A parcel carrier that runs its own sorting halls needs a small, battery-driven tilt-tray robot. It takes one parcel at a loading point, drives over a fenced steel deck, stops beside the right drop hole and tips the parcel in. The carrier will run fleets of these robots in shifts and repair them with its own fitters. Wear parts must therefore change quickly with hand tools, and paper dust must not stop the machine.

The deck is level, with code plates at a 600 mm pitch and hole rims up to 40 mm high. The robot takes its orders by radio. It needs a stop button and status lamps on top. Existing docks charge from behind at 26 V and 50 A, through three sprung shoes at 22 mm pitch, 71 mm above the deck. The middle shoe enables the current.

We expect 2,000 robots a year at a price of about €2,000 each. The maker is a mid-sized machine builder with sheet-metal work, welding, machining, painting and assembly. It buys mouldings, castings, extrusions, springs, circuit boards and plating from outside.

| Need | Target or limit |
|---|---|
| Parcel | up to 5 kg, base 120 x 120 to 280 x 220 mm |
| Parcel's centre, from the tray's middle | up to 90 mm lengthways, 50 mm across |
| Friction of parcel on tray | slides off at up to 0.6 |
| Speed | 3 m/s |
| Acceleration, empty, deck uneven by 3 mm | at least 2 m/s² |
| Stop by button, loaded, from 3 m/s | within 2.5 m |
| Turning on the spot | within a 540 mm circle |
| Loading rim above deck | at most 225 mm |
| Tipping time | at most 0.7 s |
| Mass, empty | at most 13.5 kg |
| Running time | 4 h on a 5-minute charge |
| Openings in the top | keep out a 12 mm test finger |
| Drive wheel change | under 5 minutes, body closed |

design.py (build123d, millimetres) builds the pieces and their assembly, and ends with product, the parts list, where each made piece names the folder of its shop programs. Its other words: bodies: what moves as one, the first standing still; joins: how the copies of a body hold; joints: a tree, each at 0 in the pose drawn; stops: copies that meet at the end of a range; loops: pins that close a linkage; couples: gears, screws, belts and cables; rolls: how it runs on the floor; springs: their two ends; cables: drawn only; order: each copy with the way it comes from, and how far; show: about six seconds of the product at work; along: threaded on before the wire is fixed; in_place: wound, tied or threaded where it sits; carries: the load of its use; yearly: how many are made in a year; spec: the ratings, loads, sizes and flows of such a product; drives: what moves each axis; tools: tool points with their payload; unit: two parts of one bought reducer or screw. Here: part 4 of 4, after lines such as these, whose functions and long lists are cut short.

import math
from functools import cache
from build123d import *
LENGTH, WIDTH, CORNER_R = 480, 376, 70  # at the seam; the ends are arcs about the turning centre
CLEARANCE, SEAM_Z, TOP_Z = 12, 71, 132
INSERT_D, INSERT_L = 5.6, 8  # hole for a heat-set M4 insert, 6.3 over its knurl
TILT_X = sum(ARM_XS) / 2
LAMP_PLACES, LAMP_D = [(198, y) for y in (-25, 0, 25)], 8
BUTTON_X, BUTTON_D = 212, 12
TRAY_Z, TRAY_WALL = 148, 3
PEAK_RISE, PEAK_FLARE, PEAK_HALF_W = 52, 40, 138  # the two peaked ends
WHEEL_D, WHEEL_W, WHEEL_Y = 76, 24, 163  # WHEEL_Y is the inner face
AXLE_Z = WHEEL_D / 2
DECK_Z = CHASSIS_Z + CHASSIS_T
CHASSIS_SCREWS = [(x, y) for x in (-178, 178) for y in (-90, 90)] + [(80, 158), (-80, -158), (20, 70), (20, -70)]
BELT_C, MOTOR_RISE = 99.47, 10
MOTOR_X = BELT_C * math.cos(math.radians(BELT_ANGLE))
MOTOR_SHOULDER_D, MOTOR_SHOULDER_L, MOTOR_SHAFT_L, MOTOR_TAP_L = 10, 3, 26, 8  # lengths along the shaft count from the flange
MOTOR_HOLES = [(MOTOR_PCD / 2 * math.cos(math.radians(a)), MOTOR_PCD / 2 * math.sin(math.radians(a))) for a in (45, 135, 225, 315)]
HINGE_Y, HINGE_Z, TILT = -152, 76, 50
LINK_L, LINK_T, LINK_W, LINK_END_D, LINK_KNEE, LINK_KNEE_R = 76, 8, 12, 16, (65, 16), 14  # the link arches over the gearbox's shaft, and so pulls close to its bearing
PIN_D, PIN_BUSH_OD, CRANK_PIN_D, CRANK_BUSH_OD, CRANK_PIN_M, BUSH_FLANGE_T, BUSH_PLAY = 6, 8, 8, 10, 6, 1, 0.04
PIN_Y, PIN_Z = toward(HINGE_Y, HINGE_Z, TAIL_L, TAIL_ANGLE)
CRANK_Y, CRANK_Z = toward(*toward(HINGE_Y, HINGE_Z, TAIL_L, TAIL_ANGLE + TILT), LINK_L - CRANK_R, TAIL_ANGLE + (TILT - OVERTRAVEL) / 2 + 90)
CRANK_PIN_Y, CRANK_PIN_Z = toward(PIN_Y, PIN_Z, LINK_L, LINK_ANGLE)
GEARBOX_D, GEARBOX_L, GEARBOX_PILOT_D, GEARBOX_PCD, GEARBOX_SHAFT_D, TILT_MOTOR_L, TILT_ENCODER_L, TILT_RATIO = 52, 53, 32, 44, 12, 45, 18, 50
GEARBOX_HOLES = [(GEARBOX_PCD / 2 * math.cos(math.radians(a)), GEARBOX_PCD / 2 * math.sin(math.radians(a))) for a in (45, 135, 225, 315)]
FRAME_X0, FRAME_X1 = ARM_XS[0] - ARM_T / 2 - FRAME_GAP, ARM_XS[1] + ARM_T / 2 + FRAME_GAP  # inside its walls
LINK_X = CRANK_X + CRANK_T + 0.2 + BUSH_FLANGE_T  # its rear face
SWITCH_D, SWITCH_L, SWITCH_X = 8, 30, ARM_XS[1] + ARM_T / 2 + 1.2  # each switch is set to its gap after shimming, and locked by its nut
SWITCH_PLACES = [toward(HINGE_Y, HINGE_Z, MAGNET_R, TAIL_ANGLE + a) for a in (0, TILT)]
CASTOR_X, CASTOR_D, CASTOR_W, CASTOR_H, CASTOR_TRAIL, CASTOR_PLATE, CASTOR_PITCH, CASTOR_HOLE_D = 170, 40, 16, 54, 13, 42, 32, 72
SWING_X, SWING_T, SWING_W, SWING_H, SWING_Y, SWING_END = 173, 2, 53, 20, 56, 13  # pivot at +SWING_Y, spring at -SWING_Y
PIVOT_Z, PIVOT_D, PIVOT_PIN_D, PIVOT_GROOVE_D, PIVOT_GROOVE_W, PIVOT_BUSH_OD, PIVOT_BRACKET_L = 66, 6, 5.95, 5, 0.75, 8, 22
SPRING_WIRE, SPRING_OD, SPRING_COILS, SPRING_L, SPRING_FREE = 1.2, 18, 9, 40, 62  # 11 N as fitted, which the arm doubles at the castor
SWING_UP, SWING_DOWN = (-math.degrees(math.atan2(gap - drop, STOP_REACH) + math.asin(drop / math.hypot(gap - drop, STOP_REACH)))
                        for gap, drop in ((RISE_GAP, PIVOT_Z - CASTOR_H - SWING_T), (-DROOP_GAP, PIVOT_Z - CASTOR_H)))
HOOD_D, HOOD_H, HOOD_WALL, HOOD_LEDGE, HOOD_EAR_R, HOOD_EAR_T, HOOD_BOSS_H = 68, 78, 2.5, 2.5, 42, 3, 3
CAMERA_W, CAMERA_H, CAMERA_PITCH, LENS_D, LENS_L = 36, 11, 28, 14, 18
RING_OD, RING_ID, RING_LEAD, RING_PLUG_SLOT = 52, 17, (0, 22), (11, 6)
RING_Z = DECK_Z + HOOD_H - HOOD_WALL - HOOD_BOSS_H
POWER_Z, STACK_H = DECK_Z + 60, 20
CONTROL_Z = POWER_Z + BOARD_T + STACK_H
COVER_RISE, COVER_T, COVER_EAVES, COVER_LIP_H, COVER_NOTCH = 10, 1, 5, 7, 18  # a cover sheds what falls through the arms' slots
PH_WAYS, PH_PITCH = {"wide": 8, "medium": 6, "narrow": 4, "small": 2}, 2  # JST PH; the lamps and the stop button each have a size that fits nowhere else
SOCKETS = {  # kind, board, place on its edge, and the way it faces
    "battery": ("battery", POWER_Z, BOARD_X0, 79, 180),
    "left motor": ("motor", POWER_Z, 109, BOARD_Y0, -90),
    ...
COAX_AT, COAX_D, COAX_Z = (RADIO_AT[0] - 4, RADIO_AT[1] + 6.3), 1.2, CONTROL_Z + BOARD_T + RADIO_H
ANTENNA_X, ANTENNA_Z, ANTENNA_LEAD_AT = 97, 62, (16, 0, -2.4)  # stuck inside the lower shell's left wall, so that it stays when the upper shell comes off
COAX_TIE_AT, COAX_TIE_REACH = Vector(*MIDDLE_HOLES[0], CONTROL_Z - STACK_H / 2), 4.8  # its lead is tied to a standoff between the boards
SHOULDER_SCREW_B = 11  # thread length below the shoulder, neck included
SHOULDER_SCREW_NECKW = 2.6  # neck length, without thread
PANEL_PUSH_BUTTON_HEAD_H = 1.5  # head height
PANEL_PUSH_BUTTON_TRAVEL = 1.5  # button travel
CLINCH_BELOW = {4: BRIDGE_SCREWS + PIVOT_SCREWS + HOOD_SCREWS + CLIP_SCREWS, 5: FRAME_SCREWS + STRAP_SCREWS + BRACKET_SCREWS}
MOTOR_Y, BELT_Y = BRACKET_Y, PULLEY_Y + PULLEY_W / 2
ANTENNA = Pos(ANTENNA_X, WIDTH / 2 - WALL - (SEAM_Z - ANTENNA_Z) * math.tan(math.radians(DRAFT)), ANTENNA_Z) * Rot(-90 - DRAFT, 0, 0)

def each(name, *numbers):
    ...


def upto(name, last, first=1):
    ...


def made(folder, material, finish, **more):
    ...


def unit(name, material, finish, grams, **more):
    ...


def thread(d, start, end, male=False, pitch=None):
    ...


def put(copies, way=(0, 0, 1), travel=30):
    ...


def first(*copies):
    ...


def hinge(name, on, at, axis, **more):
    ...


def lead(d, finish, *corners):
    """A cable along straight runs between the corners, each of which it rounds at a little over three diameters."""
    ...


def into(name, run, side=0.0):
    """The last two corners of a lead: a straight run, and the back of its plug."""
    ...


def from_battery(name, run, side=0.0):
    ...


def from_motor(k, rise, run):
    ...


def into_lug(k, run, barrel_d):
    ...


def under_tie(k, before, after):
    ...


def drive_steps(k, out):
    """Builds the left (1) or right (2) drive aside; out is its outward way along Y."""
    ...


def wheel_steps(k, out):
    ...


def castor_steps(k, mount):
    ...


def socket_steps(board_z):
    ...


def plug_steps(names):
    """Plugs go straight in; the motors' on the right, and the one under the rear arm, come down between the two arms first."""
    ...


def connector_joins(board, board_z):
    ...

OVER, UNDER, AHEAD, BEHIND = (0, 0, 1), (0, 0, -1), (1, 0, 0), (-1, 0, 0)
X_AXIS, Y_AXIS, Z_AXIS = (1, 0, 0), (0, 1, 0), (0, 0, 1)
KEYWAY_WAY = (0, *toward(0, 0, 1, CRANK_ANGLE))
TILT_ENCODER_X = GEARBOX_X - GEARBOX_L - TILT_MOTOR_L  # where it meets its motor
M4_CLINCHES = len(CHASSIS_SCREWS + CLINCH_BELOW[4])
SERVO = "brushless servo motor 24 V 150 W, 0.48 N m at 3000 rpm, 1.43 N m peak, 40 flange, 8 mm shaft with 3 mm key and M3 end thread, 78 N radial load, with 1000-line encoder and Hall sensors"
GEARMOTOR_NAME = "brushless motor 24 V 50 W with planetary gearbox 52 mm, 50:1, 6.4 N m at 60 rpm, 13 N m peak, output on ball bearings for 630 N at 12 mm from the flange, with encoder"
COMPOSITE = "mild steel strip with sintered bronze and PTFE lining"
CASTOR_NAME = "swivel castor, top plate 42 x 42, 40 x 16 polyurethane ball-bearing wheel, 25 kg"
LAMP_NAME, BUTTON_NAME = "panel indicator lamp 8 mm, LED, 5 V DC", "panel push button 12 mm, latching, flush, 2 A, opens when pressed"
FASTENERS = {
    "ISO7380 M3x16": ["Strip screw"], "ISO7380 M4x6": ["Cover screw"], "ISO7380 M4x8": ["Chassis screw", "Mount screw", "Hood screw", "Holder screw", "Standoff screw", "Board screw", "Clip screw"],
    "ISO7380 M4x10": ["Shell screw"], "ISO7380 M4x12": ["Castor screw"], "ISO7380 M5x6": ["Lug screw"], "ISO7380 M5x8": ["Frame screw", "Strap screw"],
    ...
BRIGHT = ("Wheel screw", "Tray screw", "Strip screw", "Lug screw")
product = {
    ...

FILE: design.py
    "pieces": {
        "Lower shell": made("lower_shell", "PC-ABS", "#1b1b1d plastic"),
        "Upper shell": made("upper_shell", "PC-ABS", "#1b1b1d plastic"),
        "Tray": made("tray", "ABS", "#f0b414 plastic"),
        "Post tip": made("post_tip", "rubber NBR", "black rubber"),
        "Wheel hub": made("wheel_hub", "aluminium 6061-T6", "anodised aluminium"),
        "Tyre": made("tyre", "TPU", "#c4c4c6 plastic"),
        "Axle": made("axle", "steel C45", "blackened steel"),
        "Bearing spacer": made("bearing_spacer", "free-cutting steel 11SMnPb30", "blackened steel"),
        "Drive bracket": made("drive_bracket", "aluminium A380", "aluminium"),
        "Chassis": made("chassis", "aluminium 5052-H32", "aluminium"),
        "Tilt frame": made("tilt_frame", "structural steel S355", "zinc steel"),
        "Tray arm": made("tray_arm", "aluminium 6061-T6", "black anodised"),
        "Hinge shaft": made("hinge_shaft", "stainless steel 303", "stainless steel"),
        "Crank": made("crank", "steel C45", "blackened steel"),
        "Castor bridge": made("castor_bridge", "aluminium 5052-H32", "aluminium"),
        "Castor arm": made("castor_arm", "mild steel S235", "zinc steel"),
        "Pivot bracket": made("pivot_bracket", "structural steel S355", "zinc steel"),
        "Pivot pin": made("pivot_pin", "stainless steel 303", "stainless steel"),
        "Spring post": made("spring_post", "aluminium 6061-T6", "aluminium"),
        "Spring cap": made("spring_cap", "aluminium 6061-T6", "aluminium"),
        "Castor spring": made("castor_spring", "spring steel", "spring steel"),
        "Camera hood": made("camera_hood", "ABS", "black plastic"),
        "Camera window": made("camera_window", "acrylic", "clear"),
        "Window gasket": made("window_gasket", "foam", "black foam"),
        "Battery cradle": made("battery_cradle", "galvanised steel DX51D", "zinc steel"),
        "Battery strap": made("battery_strap", "structural steel S355", "zinc steel"),
        "Battery pad": made("battery_pad", "foam", "dark grey foam"),
        "Contact holder": made("contact_holder", "PA6-GF30 V0", "dark grey plastic"),
        "Contact plate": made("contact_plate", "phenolic laminate", "#8a6f45 plastic"),
        "Contact strip": made("contact_strip", "copper", "silver"),
        "Power board": made("power_board", "FR4", "green plastic"),
        "Control board": made("control_board", "FR4", "green plastic"),
        "Light ring": made("light_ring", "FR4", "white plastic"),
        "Tray carrier": made("tray_carrier", "aluminium 6061-T6", "black anodised"),
        "Tray sleeve": made("tray_sleeve", "brass C360", "brass"),
        "Link": made("link", "structural steel S355", "blackened steel"),
        "Tie pin": made("tie_pin", "free-cutting steel 11SMnPb30", "blackened steel"),
        "Board cover": made("board_cover", "aluminium 5052-H32", "aluminium"),
        "Pulley housing": made("pulley_housing", "aluminium A380", "aluminium"),
        "Spring buffer": made("spring_buffer", "rubber NBR", "black rubber"),
        "Drive motor": unit(SERVO, "aluminium", "black paint", 400, threads=[thread(4, (x, y, 0), (x, y, -9)) for x, y in MOTOR_HOLES]),
        "Drive rotor": unit(SERVO, "steel", "bright steel", 135, threads=[thread(3, (0, 0, MOTOR_SHAFT_L), (0, 0, MOTOR_SHAFT_L - MOTOR_TAP_L))]),
        "Drive encoder": unit(SERVO, "pa6", "dark grey plastic", 45),
        "Belt": unit("timing belt round-tooth 3 mm, 15 wide, endless, 300 long, 100 teeth", "rubber", "black rubber", 10, flexible=True),
        "Axle pulley": unit("timing pulley HTD 3M, 48 teeth, 15 mm belt, bore 12, keyway", "aluminium", "aluminium", 66),
        "Motor pulley": unit("timing pulley HTD 3M, 18 teeth, 15 mm belt, bore 8, keyway, flanged", "steel", "blackened steel", 22),
        "Pulley washer": unit("penny washer M3, 3.2 x 10 x 1, zinc steel", "mild steel", "zinc steel", 0.55),
        "Key": unit("parallel key DIN6885 A 4 x 4 x 16, steel C45", "steel C45", "bright steel", 1.9),
        "Bore circlip": unit("bore circlip DIN 472 28 x 1.2, groove 29.4 x 1.3", "spring steel", "blackened spring steel", 1.8, flexible=True),
        "Wheel washer": unit("heavy washer DIN 7349 M5, 15 x 2, 200 HV, zinc steel", "steel C45", "zinc steel", 2.4),
        "Tilt gearbox": unit(GEARMOTOR_NAME, "steel", "bright steel", 480, threads=[thread(4, (x, y, 0), (x, y, -10)) for x, y in GEARBOX_HOLES]),
        "Tilt output": unit(GEARMOTOR_NAME, "steel", "bright steel", 140),
        "Tilt motor": unit(GEARMOTOR_NAME, "aluminium", "black paint", 270),
        "Tilt rotor": unit(GEARMOTOR_NAME, "steel", "bright steel", 110),
        "Tilt encoder": unit(GEARMOTOR_NAME, "pa6", "dark grey plastic", 35),
        "Crank pin": unit("shoulder screw 8 x 10, M6, ISO 7379, 12.9", "alloy steel 12.9", "blackened steel", 11.1, threads=[thread(CRANK_PIN_M, (0, 0, -SHOULDER_SCREW_NECKW), (0, 0, -SHOULDER_SCREW_B), True)]),
        "Crank pin bush": unit("flanged composite bush 8 x 10 x 9.5, flange 15", COMPOSITE, "tin-plated steel", 2.75),
        "Cross pin bush": unit("flanged composite bush 6 x 8 x 8, flange 12", COMPOSITE, "tin-plated steel", 1.79),
        "Cross pin": unit("hardened and ground shaft 6 h6 x 68", "bearing steel", "bright steel", 15.1),
        "Hinge bush": unit("flanged plain bush 10 x 12 x 9, flange 18, plastic", "filled pa6 with solid lubricant", "dark grey plastic", 0.65),
        "Pivot bush": unit("flanged plain bush 6 x 8 x 4, flange 12, plastic", "filled pa6 with solid lubricant", "dark grey plastic", 0.22),
        "Hinge shim": unit("shim ring 10 x 16 x 1, steel, DIN 988", "spring steel", "bright steel", 0.95),
        "Wave washer": unit("wave spring washer 10 x 16 x 0.2, for 10 mm shaft, 30 N", "spring steel", "bright steel", 0.187, flexible=True),
        "Shell insert": unit("heat-set threaded insert M4 x 8, brass, for a 5.6 hole", "brass", "brass", 1.1, threads=[thread(4, (0, 0, 0), (0, 0, -INSERT_L))]),
        "Hinge circlip": unit("shaft circlip DIN 471 10 x 1, groove 9.6 x 1.1", "spring steel", "blackened spring steel", 0.4, flexible=True),
        "Hall switch": unit("Hall-effect proximity switch M8 x 1, 5 V, with lead", "brass", "nickel", 12, threads=[thread(SWITCH_D, (0, 0, 0), (0, 0, SWITCH_L - 4), True)]),
        "Castor plate": unit(CASTOR_NAME, "zinc steel", "zinc steel", 38),
        "Castor fork": unit(CASTOR_NAME, "zinc steel", "zinc steel", 48),
        "Castor wheel": unit(CASTOR_NAME, "polyurethane", "light grey plastic", 21),
        "Battery": unit("lithium titanate pack 24 V 6 Ah, 10 cells in series, with protection board, thermistor, charge switch and 63 A charge fuse", "abs", "#2a4f8f plastic", 2500),
        "Camera": unit("global-shutter code reading camera 5 V 1 W, M12 lens, serial output", "aluminium", "black paint", 35, threads=[thread(3, (x, 0, 0), (x, 0, 8)) for x in (-CAMERA_PITCH / 2, CAMERA_PITCH / 2)]),
        "Radio module": unit("2.4 GHz radio module ESP-07S, 3.3 V", "fr4", "nickel", 2),
        "Antenna": unit("self-adhesive 2.4 GHz antenna with 300 mm coaxial lead", "pet", "black plastic", 1),
        "Antenna plug": unit("U.FL coaxial cable plug, right angle", "brass", "gold", 0.1),
        "Lamp": unit(LAMP_NAME, "brass", "black paint", 4.1, threads=[thread(LAMP_D, (0, 0, 0), (0, 0, -16), True, 0.75)]),
        "Blue lens": unit(LAMP_NAME, "pc", "#35468c plastic", 0.1),
        "Red lens": unit(LAMP_NAME, "pc", "#8c2420 plastic", 0.1),
        "Lamp nut": unit(LAMP_NAME, "brass", "nickel", 0.6, threads=[thread(LAMP_D, (0, 0, 0), (0, 0, 2), False, 0.75)]),
        "Stop button": unit(BUTTON_NAME, "stainless steel 304", "black paint", 5, threads=[thread(BUTTON_D, (0, 0, 0), (0, 0, -12), True, 0.75)]),
        "Stop button cap": unit(BUTTON_NAME, "stainless steel 304", "stainless steel", 0.8),
        "Stop button nut": unit(BUTTON_NAME, "brass", "nickel", 1.1, threads=[thread(BUTTON_D, (0, 0, -2), (0, 0, -5), False, 0.75)]),
        "Charge lug": unit("crimp cable lug M5 for 10 mm2", "copper", "tin", 5),
        "Pilot lug": unit("crimp ring terminal M5 for 0.75 mm2", "copper", "tin", 1),
        "Board standoff": unit("hexagon standoff M4 x 60, female-female, 7 across flats, brass", "brass", "brass", 20, threads=[thread(4, (0, 0, z), (0, 0, z + 10)) for z in (0, 50)]),
        "Holder standoff": unit("hexagon standoff M4 x 25, female-female, 7 across flats, brass", "brass", "brass", 7, threads=[thread(4, (0, 0, z), (0, 0, z + 10)) for z in (0, 15)]),
        "Stack standoff": unit("male-female hexagon standoff M4 x 20 + 8, 7 across flats, brass", "brass", "brass", 7, threads=[thread(4, (0, 0, -1.05), (0, 0, -8), True), thread(4, (0, 0, STACK_H), (0, 0, STACK_H - 8))]),
        "Cover standoff": unit("male-female hexagon standoff M4 x 10 + 8, 7 across flats, brass", "brass", "brass", 3.7, threads=[thread(4, (0, 0, -1.05), (0, 0, -8), True), thread(4, (0, 0, COVER_RISE), (0, 0, COVER_RISE - 6))]),
        "Stacking header": unit("long pin header 2 x 12, 2.54 pitch, 17 high", "pbt", "black plastic", 2),
        "Stacking socket": unit("pin socket 2 x 12, 2.54 pitch, 8.5 high", "pbt", "black plastic", 2),
        "Battery socket": unit("XT60 board socket, right angle, 30 A", "pa6", "yellow plastic", 4),
        "Battery plug": unit("XT60 cable plug, 30 A", "pa6", "yellow plastic", 4),
        "Motor socket": unit("MR30 three-pole board socket, right angle, 15 A, 30 A peak", "pa6", "yellow plastic", 2),
        "Motor plug": unit("MR30 three-pole cable plug, 15 A, 30 A peak", "pa6", "yellow plastic", 2),
        "Wide socket": unit("JST PH board socket, 8-way, side entry", "pa6", "white plastic", 0.6),
        "Wide plug": unit("JST PH cable plug, 8-way", "pa6", "white plastic", 0.6),
        "Medium socket": unit("JST PH board socket, 6-way, side entry", "pa6", "white plastic", 0.45),
        "Medium plug": unit("JST PH cable plug, 6-way", "pa6", "white plastic", 0.45),
        "Narrow socket": unit("JST PH board socket, 4-way, side entry", "pa6", "white plastic", 0.3),
        "Narrow plug": unit("JST PH cable plug, 4-way", "pa6", "white plastic", 0.3),
        "Small socket": unit("JST PH board socket, 2-way, side entry", "pa6", "white plastic", 0.15),
        "Small plug": unit("JST PH cable plug, 2-way", "pa6", "white plastic", 0.15),
        "Cable clip": unit("nylon P-clip 5 mm, 10 wide, M4, black", "pa6", "black plastic", 0.6, flexible=True),
        "Cable tie": unit("nylon cable tie 4 x 250", "pa6", "natural white nylon", 1, flexible=True),
        "Antenna tie": unit("nylon cable tie 2.5 x 100", "pa6", "natural white nylon", 0.2, flexible=True),
        **{name: {"bought": standard, **({"finish": "zinc steel"} if name in BRIGHT else {})} for standard, names in FASTENERS.items() for name in names},
    },
    "bodies": {
        "frame": ["Chassis-1"],
        **{f"{side} wheel": [f"{name}-{k}" for name in ("Wheel hub", "Tyre", "Axle", "Axle pulley", "Wheel washer", "Wheel screw")] + [f"{name}-{n}" for name in ("Bearing inner ring", "Bearing spacer", "Key") for n in (k, k + 2)] for k, side in ((1, "left"), (2, "right"))},
        **{f"{side} rotor": [f"{name}-{k}" for name in ("Drive rotor", "Motor pulley", "Pulley bearing inner ring", "Pulley washer", "Pulley screw")] for k, side in ((1, "left"), (2, "right"))},
        "tilt": ["Tray-1", "Tray carrier-1", "Cross pin-1", "Tie pin-1", "Magnet-1", *upto("Tray screw", 4), *upto("Tray sleeve", 4), *upto("Carrier screw", 2), *upto("Tray arm", 2), *upto("Hinge bush", 2)],
        "crank": ["Crank-1", "Tilt output-1", "Crank set screw-1", "Crank pin-1"],
        "link": ["Link-1", "Crank pin bush-1", "Cross pin bush-1"],
        "tilt rotor": ["Tilt rotor-1"],
        "castor arm": ["Castor arm-1", "Castor plate-2", *upto("Pivot bush", 2), *upto("Castor screw", 8, 5), *upto("Castor nut", 8, 5)],
        "rear swivel": ["Castor fork-1"], "rear castor": ["Castor wheel-1"], "front swivel": ["Castor fork-2"], "front castor": ["Castor wheel-2"],
        "stop button": ["Stop button cap-1"],
    },
    "joins": [
        *[[copy, "Lower shell-1", "press"] for copy in upto("Shell insert", 8)],  # knurled, and set with heat
        *[[copy, "Upper shell-1", "snap"] for copy in upto("Post tip", 4)],
        *[[copy, "Chassis-1", "press"] for copy in upto("Clinch nut M4", M4_CLINCHES) + upto("Clinch nut M5", len(CLINCH_BELOW[5]))],
        *[[f"Lug nut-{k}", f"Contact strip-{k}", "press"] for k in (1, 2, 3)],
        *[[f"Dowel-{n}", f"Drive bracket-{(n + 1) // 2}", "press"] for n in range(1, 5)],
        *[[copy, "Tilt frame-1", "press"] for copy in upto("Dowel", 6, 5)],
        *[[f"Bearing inner ring-{n}", f"Axle-{2 - n % 2}", "press"] for n in range(1, 5)],
        *[[f"Tyre-{k}", f"Wheel hub-{k}", "overmould"] for k in (1, 2)],
        *[[copy, f"Tray arm-{k}", "press"] for k in (1, 2) for copy in (f"Hinge bush-{k}", "Cross pin-1", "Tie pin-1")],
        *[[copy, "Link-1", "press"] for copy in ("Crank pin bush-1", "Cross pin bush-1")],
        *[[copy, "Castor arm-1", "press"] for copy in upto("Pivot bush", 2)],
        *[[copy, "Tray-1", "press"] for copy in upto("Tray sleeve", 4)],
        ["Camera window-1", "Camera hood-1", "glue"], ["Window gasket-1", "Camera window-1", "glue"],
        ["Magnet-1", "Tray arm-2", "glue"], ["Antenna-1", "Lower shell-1", "glue"], ["Battery pad-1", "Battery cradle-1", "glue"], ["Spring buffer-1", "Spring post-1", "press"],
        ["Cable tie-1", "Tilt gearbox-1", "tie"], ["Antenna tie-1", "Stack standoff-3", "tie"], ["Antenna plug-1", "Radio module-1", "press"],
        ["Blue lens-1", "Lamp-1", "press"], ["Red lens-1", "Lamp-2", "press"], ["Blue lens-2", "Lamp-3", "press"],  # the lamps come with their lenses in
        ["Stacking header-1", "Power board-1", "solder"], ["Stacking socket-1", "Control board-1", "solder"], ["Radio module-1", "Control board-1", "solder"],
        *connector_joins("Power board-1", POWER_Z), *connector_joins("Control board-1", CONTROL_Z),
    ],
    "joints": [
        hinge("left wheel", "frame", (0, WHEEL_Y + WHEEL_W / 2, AXLE_Z), Y_AXIS),
        hinge("right wheel", "frame", (0, -WHEEL_Y - WHEEL_W / 2, AXLE_Z), Y_AXIS),
        hinge("tilt", "frame", (TILT_X, HINGE_Y, HINGE_Z), X_AXIS, range=[0, TILT]),
        hinge("left rotor", "frame", (MOTOR_X, MOTOR_Y, AXLE_Z + MOTOR_RISE), Y_AXIS),
        hinge("right rotor", "frame", (-MOTOR_X, -MOTOR_Y, AXLE_Z + MOTOR_RISE), Y_AXIS),
        hinge("crank", "frame", (FRAME_X0, CRANK_Y, CRANK_Z), BEHIND),
        hinge("link", "crank", (LINK_X + LINK_T / 2, CRANK_PIN_Y, CRANK_PIN_Z), X_AXIS),
        hinge("tilt rotor", "frame", (FRAME_X0 - GEARBOX_L, CRANK_Y, CRANK_Z), BEHIND),
        hinge("castor arm", "frame", (SWING_X, SWING_Y, PIVOT_Z), X_AXIS, range=[SWING_UP, SWING_DOWN], lifted=True),  # it droops only over a dip, or when the robot is lifted
        hinge("rear swivel", "frame", (-CASTOR_X, 0, CASTOR_H - 8), Z_AXIS),
        hinge("front swivel", "castor arm", (SWING_X, 0, CASTOR_H - 8), Z_AXIS),
        hinge("rear castor", "rear swivel", (-CASTOR_X - CASTOR_TRAIL, 0, CASTOR_D / 2), Y_AXIS),
        hinge("front castor", "front swivel", (SWING_X - CASTOR_TRAIL, 0, CASTOR_D / 2), Y_AXIS),
        {"name": "stop button", "type": "slide", "on": "frame", "moves": "stop button", "at": [BUTTON_X, 0, TOP_Z + PANEL_PUSH_BUTTON_HEAD_H], "axis": UNDER, "range": [0, PANEL_PUSH_BUTTON_TRAVEL]},
    ],
    "loops": [{"between": ["link", "tilt"], "at": [LINK_X + LINK_T / 2, PIN_Y, PIN_Z], "axis": X_AXIS}],
    "couples": [
        *[{"follows": f"{side} rotor", "drive": f"{side} wheel", "between": [f"Motor pulley-{k}", f"Axle pulley-{k}"], "belt": f"Belt-{k}"} for k, side in ((1, "left"), (2, "right"))],
        {"follows": "tilt rotor", "drive": "crank", "ratio": TILT_RATIO, "between": ["Tilt rotor-1", "Tilt output-1"], "unit": True},
    ],
    "stops": [
        {"joint": "tilt", "at": 0, "between": ["Tray-1", "Post tip-2"]},
        {"joint": "castor arm", "at": SWING_DOWN, "between": ["Castor arm-1", "Spring post-1"]},
        {"joint": "castor arm", "at": SWING_UP, "between": ["Castor arm-1", "Spring buffer-1"]},
    ],
    "springs": [{"copy": "Castor spring-1", "from": ["castor arm", [SWING_X, -SWING_Y, CASTOR_H + SWING_T]], "to": ["frame", [SWING_X, -SWING_Y, CASTOR_H + SWING_T + SPRING_L]]}],
    "drives": [
        *[{"joint": f"{side} wheel", "by": [f"Drive motor-{k}", f"Drive rotor-{k}"], "rated": 1.15, "peak": 3.4, "speed": 4530, "brake": False} for k, side in ((1, "left"), (2, "right"))],
        # the crank gives the hinge 2.1 times the gearbox's torque at mid-stroke, and more toward both ends
        {"joint": "tilt", "by": ["Tilt motor-1", "Tilt rotor-1"], "rated": 13.5, "peak": 27, "speed": 100, "brake": False},
    ],
    "tools": [{"on": "Tray-1", "at": [0, 0, TRAY_Z], "payload_kg": 5}],
    "carries": [{"on": ["Tray-1"], "newtons": 50}],
    "rolls": {"along": X_AXIS, "wheels": [["left wheel", "Tyre-1"], ["right wheel", "Tyre-2"], ["rear castor", "Castor wheel-1"], ["front castor", "Castor wheel-2"]]},
    # Rails
    #   Pack, 24 V, 30 A peak: XT60 leads of 4 mm2, a 30 A fuse and the main switch on the power board, then the three motor stages. Above 27 V a chopper burns what braking feeds back.
    #   Charge, 26 V, 50 A: outer contact strips, 10 mm2 leads, the pack's own switch and fuse; the switch is closed only while the set-back middle strip meets the dock.
    #   5 V, 2 A: a 3 A fuse and the step-down converter on the power board, through the stacking header to encoders, Hall switches, camera, light ring and lamps.
    #   3.3 V, 0.5 A: regulator on the control board, for microcontroller, overcurrent trip, gyro and radio module.
    #   3.3 V, 0.05 A: regulator on the power board, for the current amplifiers.
    # Loads and inputs
    #   Wheel motors, 7.5 A and 22 A peak: three half bridges with dead time each, MR30 leads of 1.5 mm2; encoders and Hall sensors to the control board, 8-way.
    #   Tilt motor, 3 A and 6 A peak: three half bridges with dead time, MR30 lead of 0.75 mm2; encoder to the control board, 8-way.
    #   Two phases of each motor run through shunts that read both ways, and give the third. Beyond 25 A (tilt: 12.5 A) in any phase, comparators on the control board open all bridges.
    #   Level and tipped switches, camera, light ring and the pack's data lead: control board, 4-way each. Lamps: control board, 6-way. Antenna: radio module, coaxial.
    #   Stop button, which is the on/off switch too: power board, 2-way. Opened, it turns the main switch and the 5 V converter off and puts a resistor across the motor rail,
    #   into which the motors brake. Closed again, the robot starts afresh and waits for its orders by radio. No fan.
    "cables": [
        *[lead(3.6, finish, *from_battery("power", 12, side), *into("battery", 12, side)) for side, finish in ((-3.6, "red plastic"), (3.6, "black plastic"))],
        lead(3, "grey plastic", *from_battery("data", 60), *into("battery data", 40)),
        lead(6.5, "red plastic", *from_battery("charge", 34, 9), (-146, -42, 86), *into_lug(2, 14, 8)),
        lead(6.5, "black plastic", *from_battery("charge", 54, -9), *into_lug(0, 40, 8)),
        lead(2, "yellow plastic", *from_battery("charge", 40), (-162, -52, 97), (-154, -24, 84), *into_lug(1, 6, 4)),
        lead(5, "orange plastic", *from_motor(0, -9, 14), (122, -8, DECK_Z + 4), (122, -54, DECK_Z + 4), *into("left motor", 16)),
        lead(5, "orange plastic", *from_motor(1, -9, 17), (-41, -12, 39), (-41, 52, DECK_Z + 4), (10, 52, DECK_Z + 4), *into("right motor", 18)),
        lead(4, "orange plastic", (TILT_ENCODER_X + 17, CRANK_Y, CRANK_Z + 29.5), (TILT_ENCODER_X + 25, CRANK_Y, CRANK_Z + 29.5), *under_tie(2, 12, 20), (45, -51, 94), *into("tilt motor", 13)),
        lead(4, "grey plastic", *from_motor(0, 9, 14), (125, -20, 57), (127, -51, 57), *into("left encoder", 13)),
        lead(4, "grey plastic", *from_motor(1, 9, 14), (-66, -15, 57), (-35, -42, 80), *under_tie(0, 18, 9), (40, -50, 117), *into("right encoder", 13)),
        lead(4, "grey plastic", (TILT_ENCODER_X - TILT_ENCODER_L / 2, CRANK_Y, CRANK_Z + 25), (TILT_ENCODER_X - TILT_ENCODER_L / 2, CRANK_Y, 100), (-26, -58, 99), *under_tie(1, 12, 14), (42, -51, 104), *into("tilt encoder", 13)),
        lead(3, "black plastic", (SWITCH_X + SWITCH_L, *SWITCH_PLACES[0]), (170, *SWITCH_PLACES[0]), (173, -115, 56), (167, -80, 110), *into("level switch", 16)),
        lead(3, "black plastic", (SWITCH_X + SWITCH_L, *SWITCH_PLACES[1]), (169, *SWITCH_PLACES[1]), (162, -85, 106), *into("tipped switch", 11)),
        lead(3, "black plastic", (8, CAMERA_W / 2, DECK_Z + HOOD_H + 6), (8, 64, DECK_Z + HOOD_H + 6), *into("camera", 12)),
        lead(2, "white plastic", (*RING_LEAD, RING_Z), (*RING_LEAD, 113), (0, 72, 113), *into("light", 20)),
        # the upper shell's leads lie in loops, so that it can be lifted before they are unplugged
        *[lead(2.4, "black plastic", (x, y, TOP_Z - 18), (x, y, 99 + y / 5), (x - 4, 88, 99 + y / 5), (166, 152, 99 + y / 5), (146, 144, 99 + y / 5), (165, 70, 99 + y / 5), *into("lamps", 15 - y / 5, y / 5)) for x, y in LAMP_PLACES],
        *[lead(1.4, "red plastic", (BUTTON_X + side, 0, TOP_Z - 23), (BUTTON_X + side, 0, 86), (189 + side, 100, 86), (164 + side, 150 + side, 86), (148 - side, 142 + side, 86), (170 - side, 90, 86), *into("button", 20 - side, math.copysign(PH_PITCH / 2, side))) for side in (-2.5, 2.5)],
        lead(COAX_D, "black plastic", *[tuple((ANTENNA * Pos(ANTENNA_LEAD_AT) * Pos(0, 0, -out)).position) for out in (0, 10)], (110, 168, 98), (24, 100, 98), (24, 66, 98),
             *[tuple(COAX_TIE_AT + Vector(-COAX_TIE_REACH - out, 0, z)) for out, z in ((16, -6.5), (0, -6.5), (0, 6.5), (9, 6.5))], (31, 30, 109), *[(COAX_AT[0], COAX_AT[1] + y, COAX_Z) for y in (12, 5)]),
    ],
    "order": [
        drive_steps(1, 1), drive_steps(2, -1),
        {"group": "link", "steps": [first("Link-1"), put(["Crank pin bush-1", "Cross pin bush-1"], BEHIND, 12)]},
        {"group": "arms", "steps": [
            first("Tray arm-1"), put(["Cross pin-1", "Tie pin-1"], AHEAD, 15), put("@link", AHEAD, 65), put("Tray arm-2", AHEAD, 15),
            put("Hinge bush-1", BEHIND, 12), put("Hinge bush-2", AHEAD, 12), put("Magnet-1", AHEAD, 10)]},
        {"group": "tilt gear", "steps": [
            first("Tilt frame-1"), put(upto("Dowel", 6, 5), UNDER, 10), put(["Tilt gearbox-1", "Tilt motor-1", "Tilt encoder-1", "Tilt rotor-1", "Tilt output-1"], BEHIND, 40), put(upto("Gearbox screw", 4), AHEAD, 15),
            put("Crank-1", AHEAD, 25), put("Crank set screw-1", KEYWAY_WAY, 10), put("@arms", OVER, 80), put(upto("Hinge shim", 2), OVER, 30), put("Hinge shaft-1", AHEAD, 95),
            put("Wave washer-1", BEHIND, 10), put("Wave washer-2", AHEAD, 10), put("Hinge circlip-1", BEHIND, 10), put("Hinge circlip-2", AHEAD, 10),
            put("Crank pin-1", AHEAD, 30), put(upto("Hall switch", 2), AHEAD, 10), put(upto("Switch nut", 2), AHEAD, 30)]},
        {"group": "rear castor", "steps": castor_steps(1, "Castor bridge-1")},
        {"group": "front castor", "steps": [*castor_steps(2, "Castor arm-1"), put("Pivot bush-1", BEHIND, 10), put("Pivot bush-2", AHEAD, 10)]},
        {"group": "window", "steps": [first("Camera window-1"), put("Window gasket-1", OVER, 10)]},
        {"group": "camera", "steps": [first("Camera hood-1"), put("Camera-1"), put("Light ring-1", UNDER, 80), put(upto("Camera screw", 2), UNDER, 80), put("@window", UNDER, 65)]},
        *[{"group": f"strip {k}", "steps": [first(f"Contact strip-{k}"), put(f"Lug nut-{k}", UNDER, 10)]} for k in (1, 2, 3)],
        {"group": "contacts", "steps": [
            first("Contact plate-1"), *[put(f"@strip {k}") for k in (1, 2, 3)], put(upto("Strip screw", 3)), put(upto("Strip nut", 3), UNDER, 15)]},
        {"group": "power board", "steps": [
            first("Power board-1"), *socket_steps(POWER_Z), put("Stacking header-1"), put(each("Stack standoff", 3, 4)), put(upto("Stack nut", 2), UNDER, 15)]},
        {"group": "control board", "steps": [first("Control board-1"), *socket_steps(CONTROL_Z), put("Radio module-1"), put("Stacking socket-1", UNDER, 10)]},

        {"group": "chassis", "steps": [
            first("Chassis-1"), put(upto("Clinch nut M4", len(CHASSIS_SCREWS)), OVER, 10), put(upto("Clinch nut M4", M4_CLINCHES, len(CHASSIS_SCREWS) + 1) + upto("Clinch nut M5", len(CLINCH_BELOW[5])), UNDER, 10),
            put("@drive 1", OVER, 60), put("@drive 2", OVER, 60), put(upto("Bracket screw", 8), OVER, 50),
            put("@rear castor", OVER, 60), put("Pivot bracket-1"), put(upto("Mount screw", 6)), put("Spring post-1"), put("Post screw-1", UNDER, 20), put("@front castor", OVER, 80),
            put("Pivot pin-1", AHEAD, 70), put(upto("Pivot clip", 2), (0, -1, 0), 15), put("Spring buffer-1", OVER, 10), put("Castor spring-1"), put("Spring cap-1"), put("Cap screw-1", OVER, 45),
            put("@camera", OVER, 80), put(upto("Hood screw", 3)), put(upto("Cable clip", 2)), put(upto("Clip screw", 2)),
            put(upto("Holder standoff", 2) + upto("Board standoff", 4), OVER, 70), put(upto("Standoff screw", 6), UNDER, 20), put("Contact holder-1"), put(upto("Holder screw", 2)), put("@contacts", OVER, 40), put(upto("Plate screw", 2)),
            put("@power board", OVER, 70), put(each("Stack standoff", 1, 2)), put(upto("Board screw", 2)), put("@control board", OVER, 50),
            put(upto("Cover standoff", 4)), put("Board cover-1"), put(upto("Cover screw", 4)),
            put("@tilt gear", OVER, 100), put(upto("Frame screw", 4), OVER, 20), {"put": ["Cable tie-1"], "in_place": "tied"},
            put("Battery cradle-1"), put("Battery pad-1"), put("Battery-1", OVER, 100), put("Battery strap-1", OVER, 100), put(upto("Strap screw", 2)),
            put(["Charge lug-1", "Charge lug-2", "Pilot lug-1"]), put(upto("Lug screw", 3)),  # on the pack's own leads, which are dead off the dock
            *plug_steps(SOCKETS.keys() - {"lamps", "button", "battery"})]},
        {"group": "upper shell", "steps": [
            first("Upper shell-1"), put(upto("Post tip", 4), OVER, 15), put(["Lamp-1", "Blue lens-1"]), put(["Lamp-2", "Red lens-1"]), put(["Lamp-3", "Blue lens-2"]), put(upto("Lamp nut", 3), UNDER, 20),
            put(["Stop button-1", "Stop button cap-1"]), put("Stop button nut-1", UNDER, 25)]},
        first("Lower shell-1"), put(upto("Shell insert", 8), OVER, 15), put("@chassis", OVER, 100), put(upto("Chassis screw", 8), UNDER, 15),
        put("Antenna-1", (0, -1, 0), 10), put("Antenna plug-1", OVER, 15), {"put": ["Antenna tie-1"], "in_place": "tied"},
        *wheel_steps(1, 1), *wheel_steps(2, -1),
        *plug_steps({"lamps", "button"}), *plug_steps({"battery"}),  # the upper shell waits on a stand, nose to nose with the robot, on its leads' loops; the pack is plugged last, with the button off
        put("@upper shell", OVER, 90), put(upto("Shell screw", 8), OVER, 65), put("Tray carrier-1"), put(upto("Carrier screw", 2)),
        {"group": "tray", "steps": [first("Tray-1"), put(upto("Tray sleeve", 4), UNDER, 10)]}, put("@tray"), put(upto("Tray screw", 4)),
    ],
    "show": [
        {"move": {"roll": 500}, "seconds": 1.8},
        {"move": {"tilt": TILT}, "seconds": 1},
        {"move": {"tilt": 0}, "seconds": 1},
        {"move": {"roll": 0}, "seconds": 1.8},
    ],
    "spec": {"grams": 12000, "size": [LENGTH, WIDTH, TRAY_Z + PEAK_RISE], "volts": 24, "watts": 25, "run_hours": 4},
}
